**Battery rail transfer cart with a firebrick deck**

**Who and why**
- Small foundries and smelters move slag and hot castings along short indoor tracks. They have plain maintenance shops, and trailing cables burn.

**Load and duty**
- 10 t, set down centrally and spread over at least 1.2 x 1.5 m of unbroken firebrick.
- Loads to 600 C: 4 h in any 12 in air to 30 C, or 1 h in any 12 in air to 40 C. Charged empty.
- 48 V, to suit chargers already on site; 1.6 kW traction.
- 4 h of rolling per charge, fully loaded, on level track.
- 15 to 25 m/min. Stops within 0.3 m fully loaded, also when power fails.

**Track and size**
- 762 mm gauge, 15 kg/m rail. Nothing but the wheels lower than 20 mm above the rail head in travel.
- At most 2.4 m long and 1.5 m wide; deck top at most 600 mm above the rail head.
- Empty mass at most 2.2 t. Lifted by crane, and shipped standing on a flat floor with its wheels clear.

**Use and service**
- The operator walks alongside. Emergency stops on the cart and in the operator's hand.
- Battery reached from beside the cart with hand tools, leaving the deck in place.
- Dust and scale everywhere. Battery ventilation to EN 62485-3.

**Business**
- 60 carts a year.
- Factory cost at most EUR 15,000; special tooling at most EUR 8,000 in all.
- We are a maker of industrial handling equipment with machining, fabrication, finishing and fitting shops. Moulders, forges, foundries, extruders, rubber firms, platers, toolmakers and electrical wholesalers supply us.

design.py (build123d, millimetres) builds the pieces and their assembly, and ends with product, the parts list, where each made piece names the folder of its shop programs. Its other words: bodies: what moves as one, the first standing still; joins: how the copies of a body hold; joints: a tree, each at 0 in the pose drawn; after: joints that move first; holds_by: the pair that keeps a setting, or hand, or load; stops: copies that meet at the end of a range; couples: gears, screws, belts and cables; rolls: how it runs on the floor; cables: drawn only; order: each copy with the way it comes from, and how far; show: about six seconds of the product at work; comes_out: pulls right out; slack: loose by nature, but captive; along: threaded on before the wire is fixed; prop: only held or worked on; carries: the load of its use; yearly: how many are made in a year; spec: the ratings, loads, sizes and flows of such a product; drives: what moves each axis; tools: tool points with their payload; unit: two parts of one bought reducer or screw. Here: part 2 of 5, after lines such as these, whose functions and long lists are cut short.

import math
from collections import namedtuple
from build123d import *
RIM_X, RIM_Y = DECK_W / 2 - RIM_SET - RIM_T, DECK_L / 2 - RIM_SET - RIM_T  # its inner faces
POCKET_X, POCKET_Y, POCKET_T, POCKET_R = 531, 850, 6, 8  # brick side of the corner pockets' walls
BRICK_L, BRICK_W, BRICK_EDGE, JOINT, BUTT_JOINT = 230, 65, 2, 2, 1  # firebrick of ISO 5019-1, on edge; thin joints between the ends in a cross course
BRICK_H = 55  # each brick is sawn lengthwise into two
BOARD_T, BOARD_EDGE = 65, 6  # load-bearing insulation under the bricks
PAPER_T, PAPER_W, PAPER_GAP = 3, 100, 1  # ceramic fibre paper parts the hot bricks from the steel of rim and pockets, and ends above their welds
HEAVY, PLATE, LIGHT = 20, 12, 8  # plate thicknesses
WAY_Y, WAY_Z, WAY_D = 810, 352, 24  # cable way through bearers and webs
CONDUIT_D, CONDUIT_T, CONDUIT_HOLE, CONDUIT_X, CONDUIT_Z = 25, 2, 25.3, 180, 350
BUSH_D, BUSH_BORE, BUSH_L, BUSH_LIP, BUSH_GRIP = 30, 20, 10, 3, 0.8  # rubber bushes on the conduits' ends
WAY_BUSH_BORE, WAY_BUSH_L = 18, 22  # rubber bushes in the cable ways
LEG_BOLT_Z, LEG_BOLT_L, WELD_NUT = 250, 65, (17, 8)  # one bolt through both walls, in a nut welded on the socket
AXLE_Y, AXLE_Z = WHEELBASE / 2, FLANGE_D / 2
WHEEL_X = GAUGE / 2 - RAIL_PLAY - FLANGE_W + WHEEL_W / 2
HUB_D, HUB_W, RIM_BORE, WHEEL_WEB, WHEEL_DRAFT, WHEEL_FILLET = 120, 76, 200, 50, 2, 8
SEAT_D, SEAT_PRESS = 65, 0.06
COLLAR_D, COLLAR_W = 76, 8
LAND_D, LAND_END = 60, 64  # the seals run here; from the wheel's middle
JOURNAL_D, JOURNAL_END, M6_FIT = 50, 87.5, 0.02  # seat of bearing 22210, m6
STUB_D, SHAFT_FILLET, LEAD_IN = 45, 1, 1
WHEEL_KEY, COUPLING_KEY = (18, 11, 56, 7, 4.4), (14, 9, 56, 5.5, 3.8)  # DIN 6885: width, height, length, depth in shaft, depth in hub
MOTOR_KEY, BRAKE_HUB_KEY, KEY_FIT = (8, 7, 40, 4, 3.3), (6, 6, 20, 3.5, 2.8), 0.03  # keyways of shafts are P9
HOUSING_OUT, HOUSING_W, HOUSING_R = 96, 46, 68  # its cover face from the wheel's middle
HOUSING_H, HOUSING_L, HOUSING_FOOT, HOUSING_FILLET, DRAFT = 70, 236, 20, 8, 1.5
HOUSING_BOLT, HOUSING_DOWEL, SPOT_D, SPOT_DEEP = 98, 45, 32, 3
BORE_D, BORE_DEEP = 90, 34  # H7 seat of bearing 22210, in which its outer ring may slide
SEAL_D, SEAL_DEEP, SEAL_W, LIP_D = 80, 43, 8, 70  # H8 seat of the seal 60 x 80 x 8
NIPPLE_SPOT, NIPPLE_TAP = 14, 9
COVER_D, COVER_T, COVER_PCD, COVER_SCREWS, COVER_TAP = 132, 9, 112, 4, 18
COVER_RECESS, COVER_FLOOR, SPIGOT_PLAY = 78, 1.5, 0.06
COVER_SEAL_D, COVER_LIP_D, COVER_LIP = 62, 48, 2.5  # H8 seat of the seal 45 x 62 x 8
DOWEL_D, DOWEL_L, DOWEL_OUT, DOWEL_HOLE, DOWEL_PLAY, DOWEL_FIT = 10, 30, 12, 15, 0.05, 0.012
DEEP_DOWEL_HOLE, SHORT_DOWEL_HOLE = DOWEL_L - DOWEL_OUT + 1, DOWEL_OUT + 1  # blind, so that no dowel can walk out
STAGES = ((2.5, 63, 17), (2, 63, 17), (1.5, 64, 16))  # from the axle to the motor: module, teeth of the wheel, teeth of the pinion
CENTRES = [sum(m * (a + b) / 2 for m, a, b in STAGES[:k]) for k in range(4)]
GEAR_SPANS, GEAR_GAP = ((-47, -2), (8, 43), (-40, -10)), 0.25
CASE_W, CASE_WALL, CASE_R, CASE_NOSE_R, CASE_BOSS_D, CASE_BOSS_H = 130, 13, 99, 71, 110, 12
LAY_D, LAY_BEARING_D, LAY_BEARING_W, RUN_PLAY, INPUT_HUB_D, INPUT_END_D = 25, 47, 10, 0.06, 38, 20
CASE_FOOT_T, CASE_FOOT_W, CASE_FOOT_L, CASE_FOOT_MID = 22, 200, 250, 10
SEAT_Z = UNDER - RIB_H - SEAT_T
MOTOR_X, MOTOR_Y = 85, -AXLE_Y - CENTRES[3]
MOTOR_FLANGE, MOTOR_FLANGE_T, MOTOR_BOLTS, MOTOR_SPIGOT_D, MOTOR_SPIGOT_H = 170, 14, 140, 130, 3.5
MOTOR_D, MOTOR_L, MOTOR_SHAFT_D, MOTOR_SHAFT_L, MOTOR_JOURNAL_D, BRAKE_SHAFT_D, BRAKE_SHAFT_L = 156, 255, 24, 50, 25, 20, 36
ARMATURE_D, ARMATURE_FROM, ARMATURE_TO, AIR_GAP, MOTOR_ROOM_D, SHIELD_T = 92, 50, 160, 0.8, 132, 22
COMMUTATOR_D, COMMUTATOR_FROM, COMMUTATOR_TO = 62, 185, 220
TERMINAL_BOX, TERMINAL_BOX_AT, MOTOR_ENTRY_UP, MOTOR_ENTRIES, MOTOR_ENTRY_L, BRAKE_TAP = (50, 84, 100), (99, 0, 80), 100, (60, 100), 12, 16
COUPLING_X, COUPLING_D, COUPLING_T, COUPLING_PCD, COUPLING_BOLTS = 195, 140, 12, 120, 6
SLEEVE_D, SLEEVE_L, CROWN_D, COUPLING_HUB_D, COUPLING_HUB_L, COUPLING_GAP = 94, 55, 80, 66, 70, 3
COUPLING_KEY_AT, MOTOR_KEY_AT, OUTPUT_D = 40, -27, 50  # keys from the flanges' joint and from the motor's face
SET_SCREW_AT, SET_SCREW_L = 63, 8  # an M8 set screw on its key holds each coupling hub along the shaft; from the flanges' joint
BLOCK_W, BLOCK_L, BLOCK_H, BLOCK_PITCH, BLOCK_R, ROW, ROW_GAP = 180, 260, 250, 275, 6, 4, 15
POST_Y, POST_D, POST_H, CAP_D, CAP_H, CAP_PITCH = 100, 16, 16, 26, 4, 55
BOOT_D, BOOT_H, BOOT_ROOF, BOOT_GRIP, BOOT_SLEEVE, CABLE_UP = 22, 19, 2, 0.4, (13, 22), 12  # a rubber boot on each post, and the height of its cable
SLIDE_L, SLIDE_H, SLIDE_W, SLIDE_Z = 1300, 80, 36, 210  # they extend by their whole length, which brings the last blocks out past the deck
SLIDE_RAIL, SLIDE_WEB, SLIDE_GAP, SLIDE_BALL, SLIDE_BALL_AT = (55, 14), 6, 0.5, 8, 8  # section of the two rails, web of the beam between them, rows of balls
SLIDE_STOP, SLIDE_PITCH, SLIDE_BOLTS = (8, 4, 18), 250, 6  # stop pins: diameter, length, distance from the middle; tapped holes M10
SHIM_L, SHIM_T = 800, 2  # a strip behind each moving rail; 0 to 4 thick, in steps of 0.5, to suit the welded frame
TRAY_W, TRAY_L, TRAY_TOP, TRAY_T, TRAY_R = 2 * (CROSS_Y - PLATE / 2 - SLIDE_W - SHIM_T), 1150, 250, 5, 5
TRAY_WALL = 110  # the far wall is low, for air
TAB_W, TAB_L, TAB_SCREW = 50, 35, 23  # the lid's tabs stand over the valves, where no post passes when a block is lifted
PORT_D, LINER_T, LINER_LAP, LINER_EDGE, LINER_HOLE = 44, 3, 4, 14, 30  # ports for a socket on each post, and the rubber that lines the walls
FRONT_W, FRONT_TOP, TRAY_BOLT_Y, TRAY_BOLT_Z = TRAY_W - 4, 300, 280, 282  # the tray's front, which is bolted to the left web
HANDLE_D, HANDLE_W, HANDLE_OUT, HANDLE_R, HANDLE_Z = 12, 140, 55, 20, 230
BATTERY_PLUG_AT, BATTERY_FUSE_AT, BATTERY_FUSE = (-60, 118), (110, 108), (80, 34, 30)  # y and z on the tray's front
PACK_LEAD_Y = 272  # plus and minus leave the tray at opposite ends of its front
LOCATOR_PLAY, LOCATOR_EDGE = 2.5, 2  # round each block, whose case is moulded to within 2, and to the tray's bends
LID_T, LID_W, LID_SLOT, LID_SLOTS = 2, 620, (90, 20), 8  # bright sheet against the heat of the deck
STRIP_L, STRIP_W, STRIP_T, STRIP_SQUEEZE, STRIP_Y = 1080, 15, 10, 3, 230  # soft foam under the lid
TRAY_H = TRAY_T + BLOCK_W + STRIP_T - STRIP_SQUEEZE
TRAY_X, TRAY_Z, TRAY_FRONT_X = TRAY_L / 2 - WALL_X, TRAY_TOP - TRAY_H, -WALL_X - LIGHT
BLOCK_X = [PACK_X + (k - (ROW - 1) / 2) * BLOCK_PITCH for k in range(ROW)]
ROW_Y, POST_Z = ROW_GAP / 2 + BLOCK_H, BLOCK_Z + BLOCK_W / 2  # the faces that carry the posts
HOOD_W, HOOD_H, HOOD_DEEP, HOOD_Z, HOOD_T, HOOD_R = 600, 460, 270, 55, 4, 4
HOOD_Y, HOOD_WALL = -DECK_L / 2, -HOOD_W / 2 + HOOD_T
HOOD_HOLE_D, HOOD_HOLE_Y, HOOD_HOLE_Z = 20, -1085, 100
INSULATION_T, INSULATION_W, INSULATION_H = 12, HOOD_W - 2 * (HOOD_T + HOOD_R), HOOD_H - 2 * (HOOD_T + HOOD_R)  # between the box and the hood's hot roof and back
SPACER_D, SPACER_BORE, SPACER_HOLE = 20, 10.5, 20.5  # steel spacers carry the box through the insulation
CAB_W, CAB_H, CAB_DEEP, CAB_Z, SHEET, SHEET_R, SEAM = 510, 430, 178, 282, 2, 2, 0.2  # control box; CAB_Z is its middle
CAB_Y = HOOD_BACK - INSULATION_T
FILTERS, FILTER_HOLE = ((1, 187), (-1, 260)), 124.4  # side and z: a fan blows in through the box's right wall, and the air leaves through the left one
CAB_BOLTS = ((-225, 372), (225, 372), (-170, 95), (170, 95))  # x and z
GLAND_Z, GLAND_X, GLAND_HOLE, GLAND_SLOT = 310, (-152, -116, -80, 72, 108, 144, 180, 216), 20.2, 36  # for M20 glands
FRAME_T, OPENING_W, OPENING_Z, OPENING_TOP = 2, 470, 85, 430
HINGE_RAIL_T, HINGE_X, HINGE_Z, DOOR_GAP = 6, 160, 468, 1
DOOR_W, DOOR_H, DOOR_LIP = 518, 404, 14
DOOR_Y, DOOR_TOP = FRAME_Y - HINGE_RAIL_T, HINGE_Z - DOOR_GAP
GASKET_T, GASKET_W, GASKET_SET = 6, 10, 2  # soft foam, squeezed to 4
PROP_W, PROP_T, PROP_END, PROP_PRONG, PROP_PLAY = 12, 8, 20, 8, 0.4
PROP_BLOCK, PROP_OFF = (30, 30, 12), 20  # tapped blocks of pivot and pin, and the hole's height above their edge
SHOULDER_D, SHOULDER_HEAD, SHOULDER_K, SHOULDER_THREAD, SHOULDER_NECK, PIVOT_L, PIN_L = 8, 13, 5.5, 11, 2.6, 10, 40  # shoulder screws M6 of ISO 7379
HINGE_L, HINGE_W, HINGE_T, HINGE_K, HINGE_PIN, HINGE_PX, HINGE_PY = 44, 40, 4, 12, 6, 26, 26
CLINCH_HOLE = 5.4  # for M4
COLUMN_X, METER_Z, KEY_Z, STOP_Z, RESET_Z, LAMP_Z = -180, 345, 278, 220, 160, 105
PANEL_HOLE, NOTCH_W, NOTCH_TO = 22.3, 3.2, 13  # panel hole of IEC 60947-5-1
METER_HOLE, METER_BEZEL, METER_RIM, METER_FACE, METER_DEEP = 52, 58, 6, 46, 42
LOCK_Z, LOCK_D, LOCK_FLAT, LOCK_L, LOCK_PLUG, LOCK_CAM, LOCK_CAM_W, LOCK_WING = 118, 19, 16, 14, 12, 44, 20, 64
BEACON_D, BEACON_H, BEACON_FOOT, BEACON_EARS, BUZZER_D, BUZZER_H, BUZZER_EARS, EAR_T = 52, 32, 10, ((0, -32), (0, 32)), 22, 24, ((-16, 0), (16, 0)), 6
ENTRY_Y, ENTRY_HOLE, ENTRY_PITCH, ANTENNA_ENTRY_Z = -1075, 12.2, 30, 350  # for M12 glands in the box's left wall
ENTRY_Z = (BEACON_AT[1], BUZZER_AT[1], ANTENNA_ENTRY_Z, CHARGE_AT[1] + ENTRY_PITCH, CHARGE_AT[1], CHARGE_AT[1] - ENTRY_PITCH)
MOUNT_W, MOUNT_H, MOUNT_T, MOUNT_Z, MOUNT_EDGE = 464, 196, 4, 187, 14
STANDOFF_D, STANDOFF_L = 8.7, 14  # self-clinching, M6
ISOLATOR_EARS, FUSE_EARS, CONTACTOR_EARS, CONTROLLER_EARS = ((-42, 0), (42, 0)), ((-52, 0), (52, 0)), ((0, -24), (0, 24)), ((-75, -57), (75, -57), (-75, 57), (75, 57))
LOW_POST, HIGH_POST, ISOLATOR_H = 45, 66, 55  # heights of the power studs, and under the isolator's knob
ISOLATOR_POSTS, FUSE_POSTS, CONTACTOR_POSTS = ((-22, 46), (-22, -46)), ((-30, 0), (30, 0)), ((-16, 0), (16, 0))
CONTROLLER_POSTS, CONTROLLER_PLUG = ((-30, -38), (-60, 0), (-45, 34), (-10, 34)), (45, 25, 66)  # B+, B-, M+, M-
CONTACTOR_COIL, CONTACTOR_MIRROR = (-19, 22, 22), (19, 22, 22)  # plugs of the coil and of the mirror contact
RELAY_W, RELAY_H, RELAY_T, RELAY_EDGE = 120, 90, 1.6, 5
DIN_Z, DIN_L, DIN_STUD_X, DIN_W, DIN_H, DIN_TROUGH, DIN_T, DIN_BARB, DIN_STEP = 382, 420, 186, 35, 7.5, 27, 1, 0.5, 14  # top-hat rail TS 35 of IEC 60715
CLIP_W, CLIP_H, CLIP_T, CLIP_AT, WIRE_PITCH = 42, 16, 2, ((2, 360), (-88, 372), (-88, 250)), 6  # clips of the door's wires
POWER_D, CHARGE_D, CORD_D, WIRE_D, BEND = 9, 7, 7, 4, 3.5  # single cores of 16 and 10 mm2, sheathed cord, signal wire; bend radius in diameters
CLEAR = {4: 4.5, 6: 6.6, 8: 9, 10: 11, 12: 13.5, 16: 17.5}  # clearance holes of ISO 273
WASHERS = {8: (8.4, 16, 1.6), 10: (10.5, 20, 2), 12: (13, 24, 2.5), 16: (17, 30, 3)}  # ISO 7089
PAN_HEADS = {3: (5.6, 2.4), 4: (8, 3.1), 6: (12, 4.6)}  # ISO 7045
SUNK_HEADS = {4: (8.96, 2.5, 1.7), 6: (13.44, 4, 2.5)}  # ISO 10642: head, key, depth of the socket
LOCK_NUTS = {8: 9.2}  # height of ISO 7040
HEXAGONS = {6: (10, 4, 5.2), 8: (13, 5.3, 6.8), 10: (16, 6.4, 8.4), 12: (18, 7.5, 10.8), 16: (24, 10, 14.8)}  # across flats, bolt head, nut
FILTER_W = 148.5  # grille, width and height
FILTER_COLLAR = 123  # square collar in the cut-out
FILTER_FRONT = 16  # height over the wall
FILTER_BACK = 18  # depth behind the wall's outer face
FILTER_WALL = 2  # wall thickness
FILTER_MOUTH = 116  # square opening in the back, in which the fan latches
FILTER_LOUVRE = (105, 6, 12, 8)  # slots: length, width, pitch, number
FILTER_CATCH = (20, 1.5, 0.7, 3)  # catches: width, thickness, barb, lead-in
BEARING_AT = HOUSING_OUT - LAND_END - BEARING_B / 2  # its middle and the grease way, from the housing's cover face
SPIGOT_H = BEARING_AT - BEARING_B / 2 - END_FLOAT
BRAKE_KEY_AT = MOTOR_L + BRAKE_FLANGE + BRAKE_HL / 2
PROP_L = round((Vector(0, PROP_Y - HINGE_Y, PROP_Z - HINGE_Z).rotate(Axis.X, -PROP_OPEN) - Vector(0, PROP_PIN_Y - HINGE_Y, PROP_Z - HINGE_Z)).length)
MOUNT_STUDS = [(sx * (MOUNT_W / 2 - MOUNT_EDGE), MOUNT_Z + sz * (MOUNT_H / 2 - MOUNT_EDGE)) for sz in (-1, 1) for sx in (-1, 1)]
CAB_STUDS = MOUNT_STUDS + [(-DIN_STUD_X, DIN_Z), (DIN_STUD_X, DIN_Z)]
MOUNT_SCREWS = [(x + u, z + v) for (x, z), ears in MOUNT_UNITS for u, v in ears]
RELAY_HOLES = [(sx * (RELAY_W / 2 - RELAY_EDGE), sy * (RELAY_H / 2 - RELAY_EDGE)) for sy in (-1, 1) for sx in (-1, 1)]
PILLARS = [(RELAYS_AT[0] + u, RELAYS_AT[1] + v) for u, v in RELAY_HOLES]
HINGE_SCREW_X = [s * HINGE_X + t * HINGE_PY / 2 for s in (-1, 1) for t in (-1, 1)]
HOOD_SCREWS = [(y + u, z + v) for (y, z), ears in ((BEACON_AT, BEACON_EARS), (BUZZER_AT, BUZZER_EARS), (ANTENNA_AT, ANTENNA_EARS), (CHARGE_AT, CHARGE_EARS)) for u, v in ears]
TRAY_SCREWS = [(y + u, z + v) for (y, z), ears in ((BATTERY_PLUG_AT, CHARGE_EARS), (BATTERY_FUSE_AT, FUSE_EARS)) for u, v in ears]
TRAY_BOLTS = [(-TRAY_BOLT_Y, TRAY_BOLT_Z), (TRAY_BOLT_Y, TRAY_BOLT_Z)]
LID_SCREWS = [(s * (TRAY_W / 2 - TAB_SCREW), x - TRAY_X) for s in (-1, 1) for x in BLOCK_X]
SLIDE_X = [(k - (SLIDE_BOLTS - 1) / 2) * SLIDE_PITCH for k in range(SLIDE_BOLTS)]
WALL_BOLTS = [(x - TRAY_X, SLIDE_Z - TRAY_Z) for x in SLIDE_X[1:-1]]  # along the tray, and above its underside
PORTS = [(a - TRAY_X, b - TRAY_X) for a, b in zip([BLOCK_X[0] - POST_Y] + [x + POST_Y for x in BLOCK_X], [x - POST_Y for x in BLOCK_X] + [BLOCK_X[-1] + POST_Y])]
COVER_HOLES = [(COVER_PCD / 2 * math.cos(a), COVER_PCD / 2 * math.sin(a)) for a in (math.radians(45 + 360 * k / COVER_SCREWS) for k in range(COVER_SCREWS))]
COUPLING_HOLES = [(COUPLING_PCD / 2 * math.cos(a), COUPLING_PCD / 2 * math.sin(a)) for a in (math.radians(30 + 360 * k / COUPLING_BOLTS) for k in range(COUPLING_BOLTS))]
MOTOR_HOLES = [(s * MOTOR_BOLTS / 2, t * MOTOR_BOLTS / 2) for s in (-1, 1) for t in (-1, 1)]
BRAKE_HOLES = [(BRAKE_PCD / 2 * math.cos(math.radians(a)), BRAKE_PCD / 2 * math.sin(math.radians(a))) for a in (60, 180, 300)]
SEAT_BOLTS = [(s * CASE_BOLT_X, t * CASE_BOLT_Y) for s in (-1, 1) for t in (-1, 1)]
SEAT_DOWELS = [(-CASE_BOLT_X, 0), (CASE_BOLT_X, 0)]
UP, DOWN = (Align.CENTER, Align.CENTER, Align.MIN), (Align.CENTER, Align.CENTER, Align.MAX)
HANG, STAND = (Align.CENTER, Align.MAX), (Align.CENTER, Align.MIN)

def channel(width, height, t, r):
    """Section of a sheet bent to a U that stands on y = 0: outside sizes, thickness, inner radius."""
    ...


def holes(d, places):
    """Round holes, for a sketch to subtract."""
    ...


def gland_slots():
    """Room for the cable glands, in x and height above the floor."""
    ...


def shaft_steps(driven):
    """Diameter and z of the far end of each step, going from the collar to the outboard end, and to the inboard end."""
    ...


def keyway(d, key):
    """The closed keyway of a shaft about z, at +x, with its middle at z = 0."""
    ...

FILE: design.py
def wheel_shaft(driven):
    with BuildPart() as shaft:
        with Locations((0, 0, -HUB_W / 2)):
            Cylinder(COLLAR_D / 2, COLLAR_W, align=DOWN)
        for steps, z in zip(shaft_steps(driven), (-HUB_W / 2, -HUB_W / 2 - COLLAR_W)):
            for d, end in steps:
                with Locations((0, 0, (z + end) / 2)):
                    Cylinder(d / 2, abs(end - z))
                rings = shaft.edges().filter_by(GeomType.CIRCLE).filter_by(lambda e: abs(e.radius - d / 2) < 0.001)
                chamfer(rings.sort_by_distance((0, 0, end))[0], LEAD_IN if d != LAND_D else LEAD_IN / 2)
                rings = shaft.edges().filter_by(GeomType.CIRCLE).filter_by(lambda e: abs(e.radius - d / 2) < 0.001)
                fillet(rings.sort_by_distance((0, 0, z))[0], SHAFT_FILLET)
                z = end
        add(keyway(SEAT_D, WHEEL_KEY), mode=Mode.SUBTRACT)
        if driven:
            with Locations((0, 0, COUPLING_X + COUPLING_KEY_AT - WHEEL_X)):
                add(keyway(STUB_D, COUPLING_KEY), mode=Mode.SUBTRACT)
    return shaft.part


def make_drive_shaft():
    return wheel_shaft(True)


def make_idle_shaft():
    return wheel_shaft(False)


def housing_outline(top):
    """The casting seen along its bore, with the foot's face at x = top."""
    under = HOUSING_H - HOUSING_FOOT - SPOT_DEEP
    with BuildSketch(mode=Mode.PRIVATE) as outline:
        with BuildLine():
            Polyline((0, -HOUSING_R), (under, -HOUSING_R), (under, -HOUSING_L / 2), (top, -HOUSING_L / 2), (top, HOUSING_L / 2), (under, HOUSING_L / 2), (under, HOUSING_R), (0, HOUSING_R))
            ThreePointArc((0, HOUSING_R), (-HOUSING_R, 0), (0, -HOUSING_R))
        make_face()
        fillet(outline.vertices().filter_by(lambda v: abs(v.X - under) < 0.01 and abs(v.Y) < HOUSING_R + 1), HOUSING_FILLET)
    return outline.sketch


def make_bearing_housing():
    with BuildPart() as housing:  # z = 0 is the cover's face, the wheel lies at +z, the foot at +x
        extrude(housing_outline(HOUSING_H + 4), amount=HOUSING_W, dir=(0, 0, 1), taper=DRAFT)
        split(bisect_by=Plane.YZ.offset(HOUSING_H), keep=Keep.BOTTOM)
        for d, deep in ((BORE_D, BORE_DEEP), (SEAL_D, SEAL_DEEP), (LIP_D, HOUSING_W)):
            Cylinder(d / 2, deep, align=UP, mode=Mode.SUBTRACT)
        for d, z in ((BORE_D, 0), (SEAL_D, BORE_DEEP)):
            with Locations((0, 0, z)):
                Cone(d / 2 + LEAD_IN, d / 2, LEAD_IN, align=UP, mode=Mode.SUBTRACT)
        with Locations(*COVER_HOLES):
            Cylinder(8 / 2, COVER_TAP, align=UP, mode=Mode.SUBTRACT)  # tapped M8
        with Locations(Plane.YZ.offset(HOUSING_H)):
            with Locations((-HOUSING_BOLT, HOUSING_W / 2), (HOUSING_BOLT, HOUSING_W / 2)):
                Cylinder(CLEAR[16] / 2, HOUSING_FOOT, align=DOWN, mode=Mode.SUBTRACT)
                with Locations((0, 0, -HOUSING_FOOT)):
                    Cylinder(SPOT_D / 2, HOUSING_FOOT, align=DOWN, mode=Mode.SUBTRACT)
            with Locations((-HOUSING_DOWEL, HOUSING_W / 2), (HOUSING_DOWEL, HOUSING_W / 2)):
                Cylinder((DOWEL_D + DOWEL_PLAY) / 2, DOWEL_HOLE, align=DOWN, mode=Mode.SUBTRACT)
        with Locations(Plane((0, HOUSING_R - SPOT_DEEP, BEARING_AT), z_dir=(0, 1, 0))):  # the grease nipple's way, tapped M6
            Cylinder(NIPPLE_SPOT / 2, 2 * SPOT_DEEP, align=UP, mode=Mode.SUBTRACT)
            Cylinder(6 / 2, NIPPLE_TAP, align=DOWN, mode=Mode.SUBTRACT)
            Cylinder(5 / 2, HOUSING_R / 2, align=DOWN, mode=Mode.SUBTRACT)
    return housing.part


def make_blind_cover():
    with BuildPart() as cover:  # drawn as it sits in the housing, on flange sealant
        Cylinder(COVER_D / 2, COVER_T, align=DOWN)
        Cylinder((BORE_D - SPIGOT_PLAY) / 2, SPIGOT_H, align=UP)
        chamfer(cover.edges().group_by(Axis.Z)[0] + cover.edges().group_by(Axis.Z)[-1], LEAD_IN)
        with Locations((0, 0, COVER_FLOOR)):
            Cylinder(COVER_RECESS / 2, SPIGOT_H, align=UP, mode=Mode.SUBTRACT)
        with Locations(*COVER_HOLES):
            Hole(CLEAR[8] / 2)
    return cover.part


def make_open_cover():
    with BuildPart() as cover:
        add(make_blind_cover())
        with Locations((0, 0, COVER_LIP - COVER_T)):
            Cylinder(COVER_SEAL_D / 2, COVER_T, align=UP, mode=Mode.SUBTRACT)
        with Locations((0, 0, COVER_FLOOR)):
            Cone(COVER_SEAL_D / 2, COVER_SEAL_D / 2 + LEAD_IN / 2, LEAD_IN / 2, align=DOWN, mode=Mode.SUBTRACT)
        Hole(COVER_LIP_D / 2)
    return cover.part


# ==== Battery tray. Tray, locator and lid are drawn with y the way in.
def wall_cutouts(port, bolt):
    """Ports and bolt holes of a side wall, along the tray and above its underside."""
    with BuildSketch(mode=Mode.PRIVATE) as cuts:
        for start, end in PORTS:
            with Locations(((start + end) / 2, POST_Z - TRAY_Z)):
                SlotOverall(end - start + port, port) if end > start else Circle(port / 2)
        add(holes(bolt, WALL_BOLTS))
    return cuts.sketch


def tray_tabs():
    """Section of two facing tabs, which are turned inward to carry the lid."""
    with BuildSketch(mode=Mode.PRIVATE) as tabs:
        with Locations(Location((0, TRAY_H), 180)):
            add(channel(TRAY_W, 2 * (TRAY_R + TRAY_T), TRAY_T, TRAY_R))
        Rectangle(TRAY_W - 2 * TAB_L, TRAY_H, align=STAND, mode=Mode.SUBTRACT)
    return tabs.sketch


def make_battery_tray():
    bend = TRAY_R + TRAY_T
    with BuildPart() as tray:
        with BuildSketch(Plane.XZ.offset(TRAY_L / 2)):
            add(channel(TRAY_W, TRAY_H - bend, TRAY_T, TRAY_R))
        extrude(amount=bend - TRAY_L)
        with BuildSketch(*[Plane.XZ.offset(TRAY_X - x) for x in BLOCK_X]):
            add(tray_tabs())
        extrude(amount=TAB_W / 2, both=True)
        with BuildSketch(Plane.YZ):
            add(wall_cutouts(PORT_D, CLEAR[10]))
        extrude(amount=TRAY_W, both=True, mode=Mode.SUBTRACT)
        with BuildSketch(Plane.YZ):
            add(channel(TRAY_L, TRAY_WALL, TRAY_T, TRAY_R))
            Rectangle(TRAY_L / 2, TRAY_WALL, align=Align.MIN, mode=Mode.INTERSECT)
        extrude(amount=TRAY_W / 2 - bend, both=True)
        with Locations(*[(x, y, TRAY_H) for x, y in LID_SCREWS]):
            Hole(4 / 2, TRAY_T)  # tapped M4
    return tray.part


def make_tray_liner():
    with BuildPart() as liner:  # insulating sheet on a side wall; it overlaps the ports, so that neither post nor socket meets the steel
        with BuildSketch():
            with Locations((0, TRAY_H / 2)):
                RectangleRounded(TRAY_L - 2 * LINER_EDGE, TRAY_H - 2 * LINER_EDGE, TRAY_R)
            add(wall_cutouts(PORT_D - 2 * LINER_LAP, LINER_HOLE), mode=Mode.SUBTRACT)
        extrude(amount=LINER_T / 2, both=True)
    return liner.part


def make_slide_shim():
    with BuildPart() as shim:  # between a moving rail and the tray's wall; it sets the slides to the distance of the tray beams
        with BuildSketch():
            RectangleRounded(SHIM_L, SLIDE_RAIL[0], TRAY_R)
            add(holes(CLEAR[10], [(x, 0) for x in SLIDE_X[1:-1]]), mode=Mode.SUBTRACT)
        extrude(amount=SHIM_T)
    return shim.part


def make_tray_handle():
    half = HANDLE_W / 2
    with BuildPart() as handle:
        with BuildLine(Plane.XZ) as path:
            FilletPolyline((-half, 0), (-half, HANDLE_OUT), (half, HANDLE_OUT), (half, 0), radius=HANDLE_R)
        with BuildSketch():
            add(holes(HANDLE_D, [(-half, 0)]))
        sweep(path=path.wire())
    return handle.part


def make_tray_front():
    with BuildPart() as front:  # upright, with y as the height above the floor
        with BuildSketch():
            with Locations((0, TRAY_Z)):
                Rectangle(FRONT_W, FRONT_TOP - TRAY_Z, align=STAND)
            add(holes(WAY_D, [(-PACK_LEAD_Y, POST_Z), (PACK_LEAD_Y, POST_Z)]), mode=Mode.SUBTRACT)
            add(holes(CLEAR[8], TRAY_BOLTS), mode=Mode.SUBTRACT)
            add(holes(4, TRAY_SCREWS), mode=Mode.SUBTRACT)  # tapped M4 for fuse and connector
        extrude(amount=LIGHT)
    return front.part


def make_battery_locator():
    bend = TRAY_R + TRAY_T
    with BuildPart() as plate:  # lies on the tray's floor, with a window for each block
        with BuildSketch():
            RectangleRounded(TRAY_W - 2 * (bend + LOCATOR_EDGE), TRAY_L - bend - 2 * LOCATOR_EDGE, BLOCK_R)
            with GridLocations(ROW_GAP + BLOCK_H, BLOCK_PITCH, 2, ROW):
                RectangleRounded(BLOCK_H + 2 * LOCATOR_PLAY, BLOCK_L + 2 * LOCATOR_PLAY, LOCATOR_PLAY, mode=Mode.SUBTRACT)
        extrude(amount=LIGHT)
    return plate.part


def make_tray_lid():
    with BuildPart() as lid:
        with BuildSketch():
            RectangleRounded(LID_W, TRAY_L - 2 * TRAY_T, TRAY_R)
            with GridLocations(0, ROW * BLOCK_PITCH / LID_SLOTS, 1, LID_SLOTS):  # gas leaves here, far from the posts
                SlotOverall(*LID_SLOT, rotation=90, mode=Mode.SUBTRACT)
            add(holes(CLEAR[4], LID_SCREWS), mode=Mode.SUBTRACT)
        extrude(amount=LID_T)
    return lid.part


# ==== Cabinet
def make_hood_shell():
    with BuildPart() as shell:  # drawn on its roof: z runs down from the top, y to the front
        with BuildSketch(Plane.XZ):
            add(channel(HOOD_W, HOOD_H, HOOD_T, HOOD_R))
        extrude(amount=-HOOD_DEEP)
        with BuildSketch(Plane.YZ):
            add(holes(4, [(HOOD_Y - y, HOOD_Z + HOOD_H - z) for y, z in HOOD_SCREWS]))  # tapped M4
            add(holes(HOOD_HOLE_D, [(HOOD_Y - HOOD_HOLE_Y, HOOD_Z + HOOD_H - HOOD_HOLE_Z)]))
        extrude(amount=-HOOD_W, mode=Mode.SUBTRACT)
    return shell.part


def make_hood_floor():
    with BuildPart() as floor:
        Box(HOOD_W - 2 * HOOD_T, HOOD_DEEP, HOOD_T, align=(Align.CENTER, Align.MAX, Align.MIN))
    return floor.part


def make_hood_back():
    with BuildPart() as back:
        with BuildSketch() as outline:
            with Locations((0, HOOD_Z + HOOD_T)):
                Rectangle(HOOD_W - 2 * HOOD_T, HOOD_H - 2 * HOOD_T, align=STAND)
            fillet(outline.vertices().group_by(Axis.Y)[-1], HOOD_R)
            add(gland_slots(), mode=Mode.SUBTRACT)
            add(holes(CLEAR[10], CAB_BOLTS), mode=Mode.SUBTRACT)
        extrude(amount=HOOD_T)
    return back.part


def make_control_box():
    bend = SHEET_R + SHEET
    with BuildPart() as box:  # drawn on its back; the corner seams are welded shut down to the back, and drawn open
        for plane, width, length in ((Plane.XZ, CAB_W, CAB_H), (Plane.YZ, CAB_H, CAB_W)):
            with BuildSketch(plane):
                add(channel(width, CAB_DEEP, SHEET, SHEET_R))
            extrude(amount=length / 2 - bend, both=True)
            with BuildSketch(plane):  # above the bends the walls meet corner to corner, and are welded
                with Locations(((width - SHEET) / 2, 2 * bend), ((SHEET - width) / 2, 2 * bend)):
                    Rectangle(SHEET, CAB_DEEP - 2 * bend, align=STAND)
            extrude(amount=length / 2 - SHEET - SEAM, both=True)
        with BuildSketch():
            add(holes(GLAND_HOLE, [(x, GLAND_Z - CAB_Z) for x in GLAND_X]))
            add(holes(CLEAR[10], [(x, z - CAB_Z) for x, z in CAB_BOLTS]))
            add(holes(STANDOFF_D, [(x, z - CAB_Z) for x, z in CAB_STUDS]))
        extrude(amount=SHEET, mode=Mode.SUBTRACT)
        with BuildSketch(Plane.YZ):
            add(holes(ENTRY_HOLE, [(z - CAB_Z, CAB_Y - ENTRY_Y) for z in ENTRY_Z]))
        extrude(amount=-CAB_W, mode=Mode.SUBTRACT)
        for side, z in FILTERS:
            with BuildSketch(Plane.YZ):
                with Locations((z - CAB_Z, CAB_DEEP / 2)):
                    Rectangle(FILTER_HOLE, FILTER_HOLE)
            extrude(amount=side * CAB_W, mode=Mode.SUBTRACT)
    return box.part


def opening(margin):
    """The box's opening, grown by margin, in x and height above the floor."""
    with BuildSketch(mode=Mode.PRIVATE) as outline:
        with Locations((0, (OPENING_Z + OPENING_TOP) / 2)):
            RectangleRounded(OPENING_W + 2 * margin, OPENING_TOP - OPENING_Z + 2 * margin, 3 + margin / 4)
    return outline.sketch


def make_box_frame():
    with BuildPart() as frame:
        with BuildSketch():
            with Locations((0, CAB_Z)):
                Rectangle(CAB_W, CAB_H)
            add(opening(0), mode=Mode.SUBTRACT)
        extrude(amount=FRAME_T)
    return frame.part


def make_hinge_rail():
    with BuildPart() as rail:
        with BuildSketch():
            with Locations((0, HINGE_Z + DOOR_GAP)):
                Rectangle(CAB_W - 2 * HINGE_RAIL_T, CAB_Z + CAB_H / 2 - HINGE_Z - DOOR_GAP - HINGE_RAIL_T, align=STAND)
            add(holes(4, [(x, HINGE_Z + HINGE_PX / 2) for x in HINGE_SCREW_X]), mode=Mode.SUBTRACT)  # tapped M4
        extrude(amount=HINGE_RAIL_T)
    return rail.part


def door_cutouts():
    """Holes of the door, seen from inside: x mirrored, y the height above the floor."""
    with BuildSketch(mode=Mode.PRIVATE) as cuts:
        with Locations((0, LOCK_Z)):
            Circle(LOCK_D / 2 + 0.1)
            Rectangle(LOCK_FLAT + 0.2, 2 * LOCK_D, mode=Mode.INTERSECT)
        add(holes(METER_HOLE + 0.3, [(-COLUMN_X, METER_Z)]))
        add(holes(PANEL_HOLE, [(-COLUMN_X, z) for z in (KEY_Z, STOP_Z, RESET_Z, LAMP_Z)]))
        with Locations((-COLUMN_X, KEY_Z), (-COLUMN_X, RESET_Z)):
            Rectangle(NOTCH_W, NOTCH_TO, align=STAND)
        add(holes(CLINCH_HOLE, [(x, HINGE_Z - HINGE_PX / 2) for x in HINGE_SCREW_X]))
    return cuts.sketch

def make_door():
    bend, low = SHEET_R + SHEET, DOOR_TOP - DOOR_H
    with BuildPart() as door:  # drawn on its face, with lips at the sides and the bottom
        with BuildSketch(Plane.XZ.offset(-low - bend)):
            add(channel(DOOR_W, DOOR_LIP, SHEET, SHEET_R))
        extrude(amount=bend - DOOR_H)
        with BuildSketch(Plane.YZ):
            with Locations((low + DOOR_H, 0)):
                add(channel(2 * DOOR_H, DOOR_LIP, SHEET, SHEET_R))
            Rectangle(DOOR_TOP, DOOR_LIP, align=Align.MIN, mode=Mode.INTERSECT)
        extrude(amount=DOOR_W / 2 - bend, both=True)
        extrude(door_cutouts(), amount=SHEET, both=True, mode=Mode.SUBTRACT)
    return door.part


def make_door_gasket():
    with BuildPart() as gasket:
        with BuildSketch():
            add(opening(GASKET_SET + GASKET_W))
            add(opening(GASKET_SET), mode=Mode.SUBTRACT)
        extrude(amount=GASKET_T)
    return gasket.part


def make_prop_block():
    width, depth, thickness = PROP_BLOCK
    with BuildPart() as block:  # welded on its edge in the door, and on its back in the box
        with Locations((0, -PROP_OFF)):
            Box(width, depth, thickness, align=(Align.CENTER, Align.MIN, Align.MAX))
        Hole(6 / 2)  # tapped M6
    return block.part


def make_door_prop():
    gap = SHOULDER_D + PROP_PLAY
    with BuildPart() as prop:  # hangs from its eye; the fork is set on the pin by hand
        with BuildSketch():
            Circle(PROP_END / 2)
            Rectangle(PROP_L, PROP_W, align=(Align.MIN, Align.CENTER))
            with Locations((PROP_L + PROP_PRONG, 0)):
                RectangleRounded(PROP_END + PROP_PRONG, PROP_END, 2, align=(Align.MAX, Align.CENTER))
                SlotCenterToCenter(2 * PROP_PRONG, gap, mode=Mode.SUBTRACT)
            Circle(gap / 2, mode=Mode.SUBTRACT)
        extrude(amount=PROP_T)
    return prop.part


def make_mounting_plate():
    with BuildPart() as plate:
        with BuildSketch():
            with Locations((0, MOUNT_Z)):
                RectangleRounded(MOUNT_W, MOUNT_H, 4)
            add(holes(CLEAR[6], MOUNT_STUDS), mode=Mode.SUBTRACT)
            add(holes(4, MOUNT_SCREWS), mode=Mode.SUBTRACT)  # tapped M4
            add(holes(3, PILLARS), mode=Mode.SUBTRACT)  # tapped M3
        extrude(amount=-MOUNT_T)
    return plate.part


def make_relay_board():
    with BuildPart() as board:
        with BuildSketch():
            Rectangle(RELAY_W, RELAY_H)
            add(holes(3.2, RELAY_HOLES), mode=Mode.SUBTRACT)
        extrude(amount=RELAY_T)
    return board.part


# ==== Bought: fasteners, keys and seals
def hexagon(across, height):
    """A hexagon with turned corners that stands on z = 0."""
    with BuildPart(mode=Mode.PRIVATE) as head:
        Cylinder(0.58 * across, height, align=UP)
        chamfer(head.edges().filter_by(GeomType.CIRCLE), 0.055 * across, 0.09 * across, reference=head.faces().filter_by(GeomType.CYLINDER)[0])
        with BuildSketch():
            RegularPolygon(across / 2, 6, major_radius=False)
        extrude(amount=height, mode=Mode.INTERSECT)
    return head.part


def shank(d, length):
    with BuildPart(mode=Mode.PRIVATE) as rod:
        Cylinder(d / 2, length, align=DOWN)
        chamfer(rod.edges().group_by(Axis.Z)[0], min(0.6, 0.12 * d))
    return rod.part


def make_bolt(d, length):
    with BuildPart() as bolt:  # ISO 4017
        add(hexagon(*HEXAGONS[d][:2]))
        add(shank(d, length))
    return bolt.part


def make_nut(d, lock=False):
    across, _, height = HEXAGONS[d]
    with BuildPart() as nut:  # ISO 4032, or ISO 7040 with its nylon ring
        add(hexagon(across, height))
        if lock:
            with Locations((0, 0, height)):
                Cone(0.47 * across, 0.4 * across, LOCK_NUTS[d] - height, align=UP)
        Hole(d / 2)
    return nut.part


def make_weld_nut():
    across, height = WELD_NUT
    with BuildPart() as nut:  # DIN 928, M10, with its four pips melted down
        Box(across, across, height, align=UP)
        chamfer(nut.edges().filter_by(Axis.Z), 1)
        Hole(10 / 2)
    return nut.part


def make_washer(d):
    bore, outside, thickness = WASHERS[d]
    with BuildPart() as washer:
        Cylinder(outside / 2, thickness, align=UP)
        Hole(bore / 2)
    return washer.part


def make_pan_screw(d, length):
    head, height = PAN_HEADS[d]
    with BuildPart() as screw:
        Cylinder(head / 2, height, align=UP)
        fillet(screw.edges().group_by(Axis.Z)[-1], 0.5 * height)
        with Locations((0, 0, height)):
            for turn in (0, 90):
                Box(0.5 * head, 0.2 * d, 0.5 * height, rotation=(0, 0, turn), align=DOWN, mode=Mode.SUBTRACT)
        add(shank(d, length))
    return screw.part


def make_brake_screw(length):
    with BuildPart() as screw:  # ISO 4762 M6
        Cylinder(10 / 2, 6, align=UP)
        chamfer(screw.edges().group_by(Axis.Z)[-1], 0.5)
        with BuildSketch(Plane.XY.offset(6)):
            RegularPolygon(5 / 2, 6, major_radius=False)
        extrude(amount=-3.3, mode=Mode.SUBTRACT)
        add(shank(6, length))
    return screw.part


def make_sunk_screw(d, length):
    head, key, deep = SUNK_HEADS[d]
    with BuildPart() as screw:  # ISO 10642
        Cone(d / 2, head / 2, (head - d) / 2, align=DOWN)
        add(shank(d, length))
        with BuildSketch():
            RegularPolygon(key / 2, 6, major_radius=False)
        extrude(amount=-deep, mode=Mode.SUBTRACT)
    return screw.part


def make_shoulder_screw(length):
    with BuildPart() as screw:  # ISO 7379; the shoulder's end lies on z = 0
        add(bar(SHOULDER_HEAD, length, length + SHOULDER_K))
        chamfer(screw.edges().group_by(Axis.Z)[-1], 0.5)
        with BuildSketch(Plane.XY.offset(length + SHOULDER_K)):
            RegularPolygon(4 / 2, 6, major_radius=False)
        extrude(amount=-3.3, mode=Mode.SUBTRACT)
        add(bar(SHOULDER_D - 0.5, length - 2, length))
        add(bar(SHOULDER_D, 0, length - 2))
        add(bar(4.6, -SHOULDER_NECK, 0))
        with Locations((0, 0, -SHOULDER_NECK)):
            add(shank(6, SHOULDER_THREAD - SHOULDER_NECK))
    return screw.part


def make_set_screw():
    with BuildPart() as screw:  # ISO 4026 M8
        add(shank(8, SET_SCREW_L))
        with BuildSketch():
            RegularPolygon(4 / 2, 6, major_radius=False)
        extrude(amount=-3, mode=Mode.SUBTRACT)
    return screw.part


def make_cabinet_spacer():
    with BuildPart() as spacer:
        Cylinder(SPACER_D / 2, INSULATION_T, align=UP)
        Hole(SPACER_BORE / 2)
    return spacer.part


def make_clinch_nut():
    with BuildPart() as nut:
        Cylinder(7.9 / 2, 2, align=UP)
        Cylinder(CLINCH_HOLE / 2, 0.9, align=DOWN)
        Hole(4 / 2)
    return nut.part


def make_standoff():
    with BuildPart() as standoff:
        Cylinder(STANDOFF_D / 2, STANDOFF_L, align=UP)
        Hole(6 / 2)
    return standoff.part


def make_dowel():
    with BuildPart() as pin:  # ISO 8734, m6
        with Locations((0, 0, 2)):
            Cylinder((DOWEL_D + DOWEL_FIT) / 2, DOWEL_L - 2, align=UP)
        fillet(pin.edges().sort_by(Axis.Z)[-1], 0.8)
        Cone(DOWEL_D / 2 - 0.5, (DOWEL_D + DOWEL_FIT) / 2, 2, align=UP)
    return pin.part


def make_key(size):
    with BuildPart() as key:  # DIN 6885 A
        with BuildSketch():
            SlotOverall(size[2], size[0])
        extrude(amount=size[1])
        chamfer(key.edges().group_by(Axis.Z)[0] + key.edges().group_by(Axis.Z)[-1], 0.03 * size[0])
    return key.part


def make_seal(shaft, outside):
    r, room = shaft / 2, (outside - shaft) / 2
    ring = [(0.93, 0), (1, 0.1), (1, 0.9), (0.93, 1), (0.76, 1), (0.72, 0.95), (0.72, 0.28)]
    lip = [(0.3, 0.28), (0.25, 0.42), (0.3, 0.56), (0.3, 0.76), (0.36, 0.8), (0.36, 0.88), (0.3, 0.95), (0.23, 0.95), (0, 0.72), (0.205, 0.28), (0.22, 0)]
    with BuildPart() as seal:  # DIN 3760 A; the air side lies on z = 0
        with BuildSketch(Plane.XZ):
            with BuildLine():
                Polyline(*[(r + a * room, b * SEAL_W) for a, b in ring], *[(r + a * SEAL_W, b * SEAL_W) for a, b in lip], close=True)
            make_face()
            with Locations((r + 0.34 * SEAL_W, 0.66 * SEAL_W)):
                Circle(0.07 * SEAL_W)  # garter spring
        revolve(axis=Axis.Z)
    return seal.part


def make_conduit_bush():
    with BuildPart() as bush:  # z = 0 is the tube's end, and the tube lies at -z
        Cylinder(BUSH_D / 2, BUSH_LIP, align=UP)
        Cylinder(BUSH_D / 2, BUSH_L, align=DOWN)
        Cylinder((CONDUIT_D - BUSH_GRIP) / 2, BUSH_L, align=DOWN, mode=Mode.SUBTRACT)
        Hole(BUSH_BORE / 2)
        fillet(bush.edges().group_by(Axis.Z)[-1], BUSH_LIP / 2)
    return bush.part


def make_way_bush():
    with BuildPart() as bush:  # z = 0 is the plate's face
        Cylinder(BUSH_D / 2, BUSH_LIP, align=UP)
        Cylinder((WAY_D + BUSH_GRIP) / 2, WAY_BUSH_L, align=DOWN)
        chamfer(bush.edges().group_by(Axis.Z)[0], LEAD_IN)
        Hole(WAY_BUSH_BORE / 2)
        fillet(bush.edges().group_by(Axis.Z)[-1], BUSH_LIP / 2)
    return bush.part


def make_wire_clip():
    with BuildPart() as clip:
        Box(CLIP_W, CLIP_H, CLIP_T, align=UP)
        Box(CLIP_W - 4 * CLIP_T, CLIP_H / 2, 2 * CLIP_T + WIRE_D, align=UP)
        with Locations((0, 0, CLIP_T)):
            Box(CLIP_W - 6 * CLIP_T, CLIP_H, WIRE_D, align=UP, mode=Mode.SUBTRACT)
    return clip.part


def slide_rail_section(play):
    height, t = SLIDE_RAIL
    with BuildSketch(mode=Mode.PRIVATE) as section:
        Rectangle(height, t, align=STAND)
        add(holes(SLIDE_BALL + play, [(s * (height / 2 + SLIDE_GAP), SLIDE_BALL_AT) for s in (-1, 1)]))
    return section.sketch


def make_slide_rail():
    pin, deep, off = SLIDE_STOP
    with BuildPart() as rail:  # z = 0 is the face that is bolted on
        with BuildSketch(Plane.YZ):
            add(slide_rail_section(0))
        extrude(amount=SLIDE_L / 2, both=True)
        with BuildSketch(Plane.XY.offset(SLIDE_RAIL[1])):  # the ends of these grooves stop the slide, in and out
            with GridLocations(0, 2 * off, 1, 2):
                SlotCenterToCenter(SLIDE_L / 2, pin + RUN_PLAY)
        extrude(amount=-deep, mode=Mode.SUBTRACT)
        with GridLocations(SLIDE_PITCH, 0, SLIDE_BOLTS, 1):
            Hole(10 / 2)  # tapped M10
    return rail.part


def make_slide_beam():
    pin, deep, off = SLIDE_STOP
    with BuildPart() as beam:  # an H about its middle, with the fixed rail at -z and the moving one at +z
        with BuildSketch(Plane.YZ):
            Rectangle(SLIDE_H, SLIDE_W / 2 - 4 * SLIDE_GAP, align=HANG)
            with Locations((0, -SLIDE_W / 2)):
                Rectangle(SLIDE_RAIL[0] + 2 * SLIDE_GAP, (SLIDE_W - SLIDE_WEB) / 2, align=STAND, mode=Mode.SUBTRACT)
                add(slide_rail_section(RUN_PLAY), mode=Mode.SUBTRACT)
            mirror(about=Plane.XZ)
        extrude(amount=SLIDE_L / 2, both=True)
        for side in (-1, 1):
            with Locations((-side * SLIDE_L / 4, -off), (-side * SLIDE_L / 4, off)):
                add(bar(pin, 0, side * (SLIDE_WEB / 2 + deep)))
    return beam.part


def make_terminal_boot():
    sleeve, reach = BOOT_SLEEVE
    with BuildPart() as boot:  # z = 0 is the block's face; the cable's lug lies in the sleeve, and is not drawn
        Cylinder(BOOT_D / 2, BOOT_H, align=UP)
        with Locations(Location((0, 0, CABLE_UP), (0, 90, 0))):
            Cylinder(sleeve / 2, reach, align=UP)
            Cylinder(POWER_D / 2, reach, align=UP, mode=Mode.SUBTRACT)
        Cylinder((POST_D - BOOT_GRIP) / 2, BOOT_H - BOOT_ROOF, align=UP, mode=Mode.SUBTRACT)
    return boot.part


def make_foam_strip():
    with BuildPart() as strip:
        Box(STRIP_L, STRIP_W, STRIP_T, align=DOWN)
    return strip.part


# ==== Bought: lining
def make_brick(length, width):
    with BuildPart() as brick:
        Box(length, width, BRICK_H, align=UP)
        chamfer(brick.edges().group_by(Axis.Z)[-1], BRICK_EDGE)
    return brick.part


def lining_outline(inset):
    """The room inside the rim and between the corner pockets, less inset all round."""
    with BuildSketch(mode=Mode.PRIVATE) as outline:
        Rectangle(2 * (RIM_X - inset), 2 * (POCKET_Y - inset))
        Rectangle(2 * (POCKET_X - inset), 2 * (RIM_Y - inset))
    return outline.sketch


def make_insulating_board():
    with BuildPart() as board:
        extrude(lining_outline(BOARD_EDGE), amount=BOARD_T)
    return board.part


def make_rim_insulation():
    with BuildPart() as paper:  # one strip, from the middle of a side round a pocket to the middle of an end
        with BuildSketch():
            add(lining_outline(0))
            add(lining_outline(PAPER_T), mode=Mode.SUBTRACT)
            with Locations((PAPER_GAP / 2, PAPER_GAP / 2)):
                Rectangle(RIM_X, RIM_Y, align=Align.MIN, mode=Mode.INTERSECT)
        extrude(amount=PAPER_W / 2, both=True)
    return paper.part


def make_roof_insulation():
    with BuildPart() as panel:
        Box(INSULATION_W, CAB_DEEP, INSULATION_T, align=(Align.CENTER, Align.MAX, Align.MAX))
    return panel.part


def make_back_insulation():
    with BuildPart() as panel:
        with BuildSketch():
            with Locations((0, HOOD_Z + HOOD_H / 2)):
                Rectangle(INSULATION_W, INSULATION_H)
            add(gland_slots(), mode=Mode.SUBTRACT)
            add(holes(SPACER_HOLE, CAB_BOLTS), mode=Mode.SUBTRACT)
        extrude(amount=INSULATION_T)
    return panel.part


# ==== Bought: reducer, couplings and motor. z is the axis, x points up, y from the axle to the motor.
def bar(d, start, end):
    """A round step about z."""
    with BuildPart(mode=Mode.PRIVATE) as step:
        with Locations((0, 0, (start + end) / 2)):
            Cylinder(d / 2, abs(end - start))
    return step.part


def keyed_bore(d, key, start, end):
    with BuildPart(mode=Mode.PRIVATE) as bore:
        with BuildSketch(Plane.XY.offset(start)):
            Circle(d / 2)
            Rectangle(d / 2 + key[4], key[0], align=(Align.MIN, Align.CENTER))
        extrude(amount=end - start)
    return bore.part


def gear(stage, pinion):
    module, *teeth = STAGES[stage]
    return bar(module * teeth[pinion] - 2 * GEAR_GAP, *GEAR_SPANS[stage])


def case_outline(inset):
    big, small, far = CASE_R - inset, CASE_NOSE_R - inset, CENTRES[3]
    slant = math.asin((big - small) / far)
    c, s = math.cos(slant), math.sin(slant)
    with BuildSketch(mode=Mode.PRIVATE) as outline:
        with BuildLine():
            ThreePointArc((-big * c, big * s), (0, -big), (big * c, big * s))
            Line((big * c, big * s), (small * c, far + small * s))
            ThreePointArc((small * c, far + small * s), (0, far + small), (-small * c, far + small * s))
            Line((-small * c, far + small * s), (-big * c, big * s))
        make_face()
    return outline.sketch


def make_reducer_case():
    side, inner, top = CASE_W / 2, CASE_W / 2 - CASE_WALL, SEAT_Z - AXLE_Z
    with BuildPart() as case:
        extrude(case_outline(0), amount=side, both=True)
        fillet(case.edges().group_by(Axis.Z)[0] + case.edges().group_by(Axis.Z)[-1], 6)
        with Locations((top, CASE_FOOT_MID, 0)):
            Box(CASE_FOOT_T, CASE_FOOT_L, CASE_FOOT_W, align=(Align.MAX, Align.CENTER, Align.CENTER))
            Box(top, 2 * CASE_NOSE_R, 2 * inner, align=(Align.MAX, Align.CENTER, Align.CENTER))
        add(bar(CASE_BOSS_D, -side - CASE_BOSS_H, side + CASE_BOSS_H))
        with BuildSketch(Plane((0, CENTRES[3], side))):
            RectangleRounded(MOTOR_FLANGE, MOTOR_FLANGE, 15)
            add(holes(10, MOTOR_HOLES), mode=Mode.SUBTRACT)  # tapped M10
        extrude(amount=MOTOR_X - side)
        extrude(case_outline(CASE_WALL), amount=inner, both=True, mode=Mode.SUBTRACT)
        Hole((OUTPUT_D + RUN_PLAY) / 2)
        with Locations((0, CENTRES[1]), (0, CENTRES[2])):
            add(bar(LAY_BEARING_D + RUN_PLAY, -inner - LAY_BEARING_W - GEAR_GAP, inner + LAY_BEARING_W + GEAR_GAP), mode=Mode.SUBTRACT)
        with Locations((0, CENTRES[3])):
            add(bar(INPUT_HUB_D + RUN_PLAY, -inner - LAY_BEARING_W - GEAR_GAP, MOTOR_X), mode=Mode.SUBTRACT)
            add(bar(MOTOR_SPIGOT_D, MOTOR_X - MOTOR_SPIGOT_H - 1, MOTOR_X), mode=Mode.SUBTRACT)
        for d, places, deep in ((CLEAR[12], SEAT_BOLTS, CASE_FOOT_T), (DOWEL_D + DOWEL_PLAY, SEAT_DOWELS, DEEP_DOWEL_HOLE)):
            with BuildSketch(Plane.YZ.offset(top)):
                add(holes(d, [(CASE_FOOT_MID + y, x) for x, y in places]))
            extrude(amount=-deep, mode=Mode.SUBTRACT)
    return case.part


def make_reducer_output():
    end, shoulder = COUPLING_X - COUPLING_GAP, COUPLING_X - COUPLING_GAP - COUPLING_HUB_L
    with BuildPart() as shaft:
        add(bar(STUB_D + M6_FIT, -end, end))
        chamfer(shaft.edges().filter_by(GeomType.CIRCLE), LEAD_IN)
        add(bar(OUTPUT_D, -shoulder, shoulder))
        add(bar(OUTPUT_D + 10, GEAR_GAP + CASE_WALL - CASE_W / 2, CASE_W / 2 - CASE_WALL - GEAR_GAP))
        add(gear(0, False))
        with Locations((0, 0, COUPLING_X - COUPLING_KEY_AT), (0, 0, COUPLING_KEY_AT - COUPLING_X)):
            add(keyway(STUB_D, COUPLING_KEY), mode=Mode.SUBTRACT)
    return shaft.part


def make_layshaft(stage):
    inner = CASE_W / 2 - CASE_WALL
    with BuildPart() as shaft:
        add(bar(LAY_D, -inner, inner))
        for side in (-1, 1):
            add(bar(LAY_BEARING_D, side * inner, side * (inner + LAY_BEARING_W)))  # its bearings
        add(gear(stage - 1, True))
        add(gear(stage, False))
    return shaft.part


def make_reducer_input():
    inner, mouth, floor = CASE_W / 2 - CASE_WALL, MOTOR_X - MOTOR_SPIGOT_H - 1, MOTOR_X - MOTOR_SHAFT_L - 1
    with BuildPart() as shaft:
        add(bar(INPUT_HUB_D, -inner - LAY_BEARING_W, -inner))
        add(bar(INPUT_END_D, -inner, inner))
        add(gear(2, True))
        add(bar(INPUT_HUB_D, floor, mouth))
        add(bar(INPUT_HUB_D + 6, floor - 6, inner))
        add(keyed_bore(MOTOR_SHAFT_D, MOTOR_KEY, floor, mouth), mode=Mode.SUBTRACT)
    return shaft.part


def make_coupling_hub():
    with BuildPart() as hub:  # z = 0 is the joint of the two flanges
        add(bar(COUPLING_HUB_D, COUPLING_GAP, COUPLING_GAP + COUPLING_HUB_L))
        chamfer(hub.edges().filter_by(GeomType.CIRCLE), LEAD_IN)
        add(bar(CROWN_D, SLEEVE_L - 26, SLEEVE_L - 10))  # the crowned teeth
        add(keyed_bore(STUB_D, COUPLING_KEY, 0, 2 * COUPLING_HUB_L), mode=Mode.SUBTRACT)
        with BuildSketch(Plane.YZ):
            add(holes(8, [(0, SET_SCREW_AT)]))  # tapped M8
        extrude(amount=COUPLING_HUB_D, mode=Mode.SUBTRACT)
    return hub.part


def make_coupling_sleeve():
    with BuildPart() as sleeve:
        Cylinder(COUPLING_D / 2, COUPLING_T, align=UP)
        Cylinder(SLEEVE_D / 2, SLEEVE_L, align=UP)
        chamfer(sleeve.edges().group_by(Axis.Z)[-1], 3)
        Cylinder(CROWN_D / 2, SLEEVE_L - 8, align=UP, mode=Mode.SUBTRACT)
        Hole(COUPLING_HUB_D / 2 + 0.5)
        with Locations(*COUPLING_HOLES):
            Hole(CLEAR[8] / 2)
    return sleeve.part


def make_motor_stator():
    with BuildPart() as stator:
        with BuildSketch():
            RectangleRounded(MOTOR_FLANGE, MOTOR_FLANGE, 15)
            add(holes(CLEAR[10], MOTOR_HOLES), mode=Mode.SUBTRACT)
        extrude(amount=MOTOR_FLANGE_T)
        add(bar(MOTOR_SPIGOT_D - RUN_PLAY, -MOTOR_SPIGOT_H, 0))
        add(bar(MOTOR_D, MOTOR_FLANGE_T, MOTOR_L))
        chamfer(stator.edges().group_by(Axis.Z)[-1], 4)
        add(bar(MOTOR_D + 3, COMMUTATOR_FROM, COMMUTATOR_TO))  # band over the brushes
        with Locations(TERMINAL_BOX_AT):
            Box(*TERMINAL_BOX)
        with BuildSketch(Plane.XZ.offset(TERMINAL_BOX[1] / 2)):
            with Locations(*[(MOTOR_ENTRY_UP, z) for z in MOTOR_ENTRIES]):
                RegularPolygon(12, 6)
        extrude(amount=MOTOR_ENTRY_L)
        for start, end in ((SHIELD_T, ARMATURE_FROM), (ARMATURE_TO, MOTOR_L - SHIELD_T)):
            add(bar(MOTOR_ROOM_D, start, end), mode=Mode.SUBTRACT)
        add(bar(ARMATURE_D + 2 * AIR_GAP, ARMATURE_FROM, ARMATURE_TO), mode=Mode.SUBTRACT)
        Hole((MOTOR_JOURNAL_D + RUN_PLAY) / 2)
        with Locations(*[(x, y, MOTOR_L) for x, y in BRAKE_HOLES]):
            Cylinder(6 / 2, BRAKE_TAP, align=DOWN, mode=Mode.SUBTRACT)  # tapped M6
    return stator.part


def make_motor_rotor():
    with BuildPart() as rotor:
        add(bar(MOTOR_SHAFT_D, -MOTOR_SHAFT_L, 0))
        add(bar(MOTOR_JOURNAL_D, 0, MOTOR_L))
        add(bar(BRAKE_SHAFT_D, MOTOR_L, MOTOR_L + BRAKE_SHAFT_L))
        chamfer(rotor.edges().group_by(Axis.Z)[0] + rotor.edges().group_by(Axis.Z)[-1], LEAD_IN)
        add(bar(MOTOR_JOURNAL_D + 7, SHIELD_T + GEAR_GAP, MOTOR_L - SHIELD_T - GEAR_GAP))
        add(bar(ARMATURE_D, ARMATURE_FROM, ARMATURE_TO))
        add(bar(COMMUTATOR_D, COMMUTATOR_FROM, COMMUTATOR_TO))
        with Locations((0, 0, MOTOR_KEY_AT)):
            add(keyway(MOTOR_SHAFT_D, MOTOR_KEY), mode=Mode.SUBTRACT)
        with Locations((0, 0, BRAKE_KEY_AT)):
            add(keyway(BRAKE_SHAFT_D, BRAKE_HUB_KEY), mode=Mode.SUBTRACT)
    return rotor.part


# ==== Bought: battery and switchgear. Each stands on z = 0.
def studs(places, foot, top):
    """Power terminals: a collar, and the bolt that takes the cable's lug."""
    with BuildPart(mode=Mode.PRIVATE) as posts:
        with Locations(*[(x, y, foot) for x, y in places]):
            Cylinder(POST_D / 2, top - foot - 4, align=UP)
        with BuildSketch(Plane.XY.offset(top)):
            with Locations(*places):
                RegularPolygon(13 / 2, 6, major_radius=False)
        extrude(amount=-4)
    return posts.part


def eared_base(ears, margin=8, hole=CLEAR[4]):
    """The foot of a unit, with the holes for its screws."""
    with BuildPart(mode=Mode.PRIVATE) as base:
        with BuildSketch():
            RectangleRounded(2 * max(abs(x) for x, _ in ears) + 2 * margin, 2 * max(abs(y) for _, y in ears) + 2 * margin, margin / 2)
            add(holes(hole, ears), mode=Mode.SUBTRACT)
        extrude(amount=EAR_T)
    return base.part


def rounded_box(width, height, depth, r):
    with BuildPart(mode=Mode.PRIVATE) as box:
        with BuildSketch():
            RectangleRounded(width, height, r)
        extrude(amount=depth)
        chamfer(box.edges().group_by(Axis.Z)[-1], r / 3)
    return box.part


def make_battery_block():
    with BuildPart() as block:
        add(rounded_box(BLOCK_W, BLOCK_L, BLOCK_H, BLOCK_R))
        with Locations((0, 0, BLOCK_H)):
            with GridLocations(0, CAP_PITCH, 1, 3):
                Cylinder(CAP_D / 2, CAP_H, align=UP)  # a valve for each cell
        add(studs([(0, -POST_Y), (0, POST_Y)], BLOCK_H, BLOCK_H + POST_H))
    return block.part


def make_isolator():
    with BuildPart() as switch:
        add(eared_base(ISOLATOR_EARS))
        add(rounded_box(68, 112, LOW_POST - 12, 6))
        add(bar(46, 0, ISOLATOR_H))
        add(studs(ISOLATOR_POSTS, LOW_POST - 12, LOW_POST))
        add(bar(12 + RUN_PLAY, ISOLATOR_H - 15, ISOLATOR_H), mode=Mode.SUBTRACT)
    return switch.part


def make_isolator_knob():
    with BuildPart() as knob:
        add(bar(12, ISOLATOR_H - 15, ISOLATOR_H))
        add(bar(42, ISOLATOR_H, ISOLATOR_H + 6))
        with Locations((0, 0, ISOLATOR_H + 6)):
            add(rounded_box(12, 42, 16, 5))
    return knob.part


def make_fuse_holder():
    with BuildPart() as holder:
        add(eared_base(FUSE_EARS))
        add(rounded_box(84, 28, LOW_POST - 12, 4))
        add(rounded_box(30, 20, LOW_POST, 3))  # the fuse link
        add(studs(FUSE_POSTS, LOW_POST - 12, LOW_POST))
    return holder.part


def make_battery_fuse():
    with BuildPart() as holder:  # its lid covers the link and both studs
        add(eared_base(FUSE_EARS))
        add(rounded_box(*BATTERY_FUSE, 4))
    return holder.part


def make_contactor():
    with BuildPart() as contactor:
        add(eared_base(CONTACTOR_EARS))
        add(rounded_box(56, 34, HIGH_POST - 12, 6))
        add(studs(CONTACTOR_POSTS, HIGH_POST - 12, HIGH_POST))
        with Locations(CONTACTOR_COIL, CONTACTOR_MIRROR):
            Box(16, 12, 12, align=DOWN)  # plugs
    return contactor.part


def make_controller():
    with BuildPart() as controller:
        add(eared_base(CONTROLLER_EARS))
        add(rounded_box(140, 100, HIGH_POST - 12, 6))
        add(studs(CONTROLLER_POSTS, HIGH_POST - 12, HIGH_POST))
        with Locations(CONTROLLER_PLUG):
            Box(36, 16, 12, align=DOWN)  # signal plug
    return controller.part


def make_din_rail():
    with BuildPart() as rail:
        with BuildSketch(Plane.YZ):
            Rectangle(DIN_W, DIN_T, align=HANG)
            Rectangle(DIN_TROUGH, DIN_H, align=HANG)
            Rectangle(DIN_TROUGH - 2 * DIN_T, DIN_H - DIN_T, align=HANG, mode=Mode.SUBTRACT)
        extrude(amount=DIN_L / 2, both=True)
        with GridLocations(2 * DIN_STUD_X, 0, 2, 1):
            Hole(CLEAR[6] / 2)
    return rail.part


def make_rail_unit(width, height, depth):
    edge = DIN_W / 2
    with BuildPart() as unit:  # DIN 43880 housing, with two catches behind the rail's edges
        add(rounded_box(width, height, depth - DIN_STEP, 2))
        add(rounded_box(width, height / 2, depth, 2))
        with BuildSketch(Plane.YZ):
            Polygon((edge, 0), (edge, -DIN_T), (edge - DIN_BARB, -DIN_T), (edge + DIN_BARB, -4), (edge + 1.5, -4), (edge + 1.5, 0), align=None)
            mirror(about=Plane.YZ)
        extrude(amount=width / 4, both=True)
        with BuildSketch(Plane.XY.offset(depth - DIN_STEP)):  # terminal screws
            with GridLocations(8, 0.75 * height, int(width / 8) - 1, 2):
                Circle(2.5)
        extrude(amount=-2, mode=Mode.SUBTRACT)
    return unit.part


def catches(span, grip):
    """Two catches that hang from z = 0 through an opening, and hook behind a wall as thick as grip."""
    width, t, barb, lead = FILTER_CATCH
    edge, tip = span / 2, -grip - lead
    with BuildPart(mode=Mode.PRIVATE) as hooks:
        with BuildSketch(Plane.YZ):
            Polygon((edge, 0), (edge - t, 0), (edge - t, tip), (edge - barb, tip), (edge + barb, -grip), (edge, -grip), align=None)
            mirror(about=Plane.YZ)
        extrude(amount=width / 2, both=True)
    return hooks.part


def make_air_filter():
    length, width, pitch, count = FILTER_LOUVRE
    room = FILTER_COLLAR - 2 * FILTER_WALL
    with BuildPart() as grille:  # z = 0 is the wall's outer face; the mat behind the louvres is not drawn
        Box(FILTER_W, FILTER_W, FILTER_FRONT, align=UP)
        chamfer(grille.edges().group_by(Axis.Z)[-1], 0.4 * FILTER_FRONT)
        with GridLocations(0, pitch, 1, count):
            Box(length, width, FILTER_FRONT, align=UP, mode=Mode.SUBTRACT)
        Box(FILTER_COLLAR, FILTER_COLLAR, FILTER_BACK, align=DOWN)
        chamfer(grille.edges().group_by(Axis.Z)[0], LEAD_IN)
        Box(room, room, FILTER_BACK - FILTER_WALL, align=DOWN, mode=Mode.SUBTRACT)
        Box(FILTER_MOUTH, FILTER_MOUTH, FILTER_BACK, align=DOWN, mode=Mode.SUBTRACT)
        add(catches(FILTER_HOLE, SHEET))  # sprung out against the cut-out's edges
    return grille.part
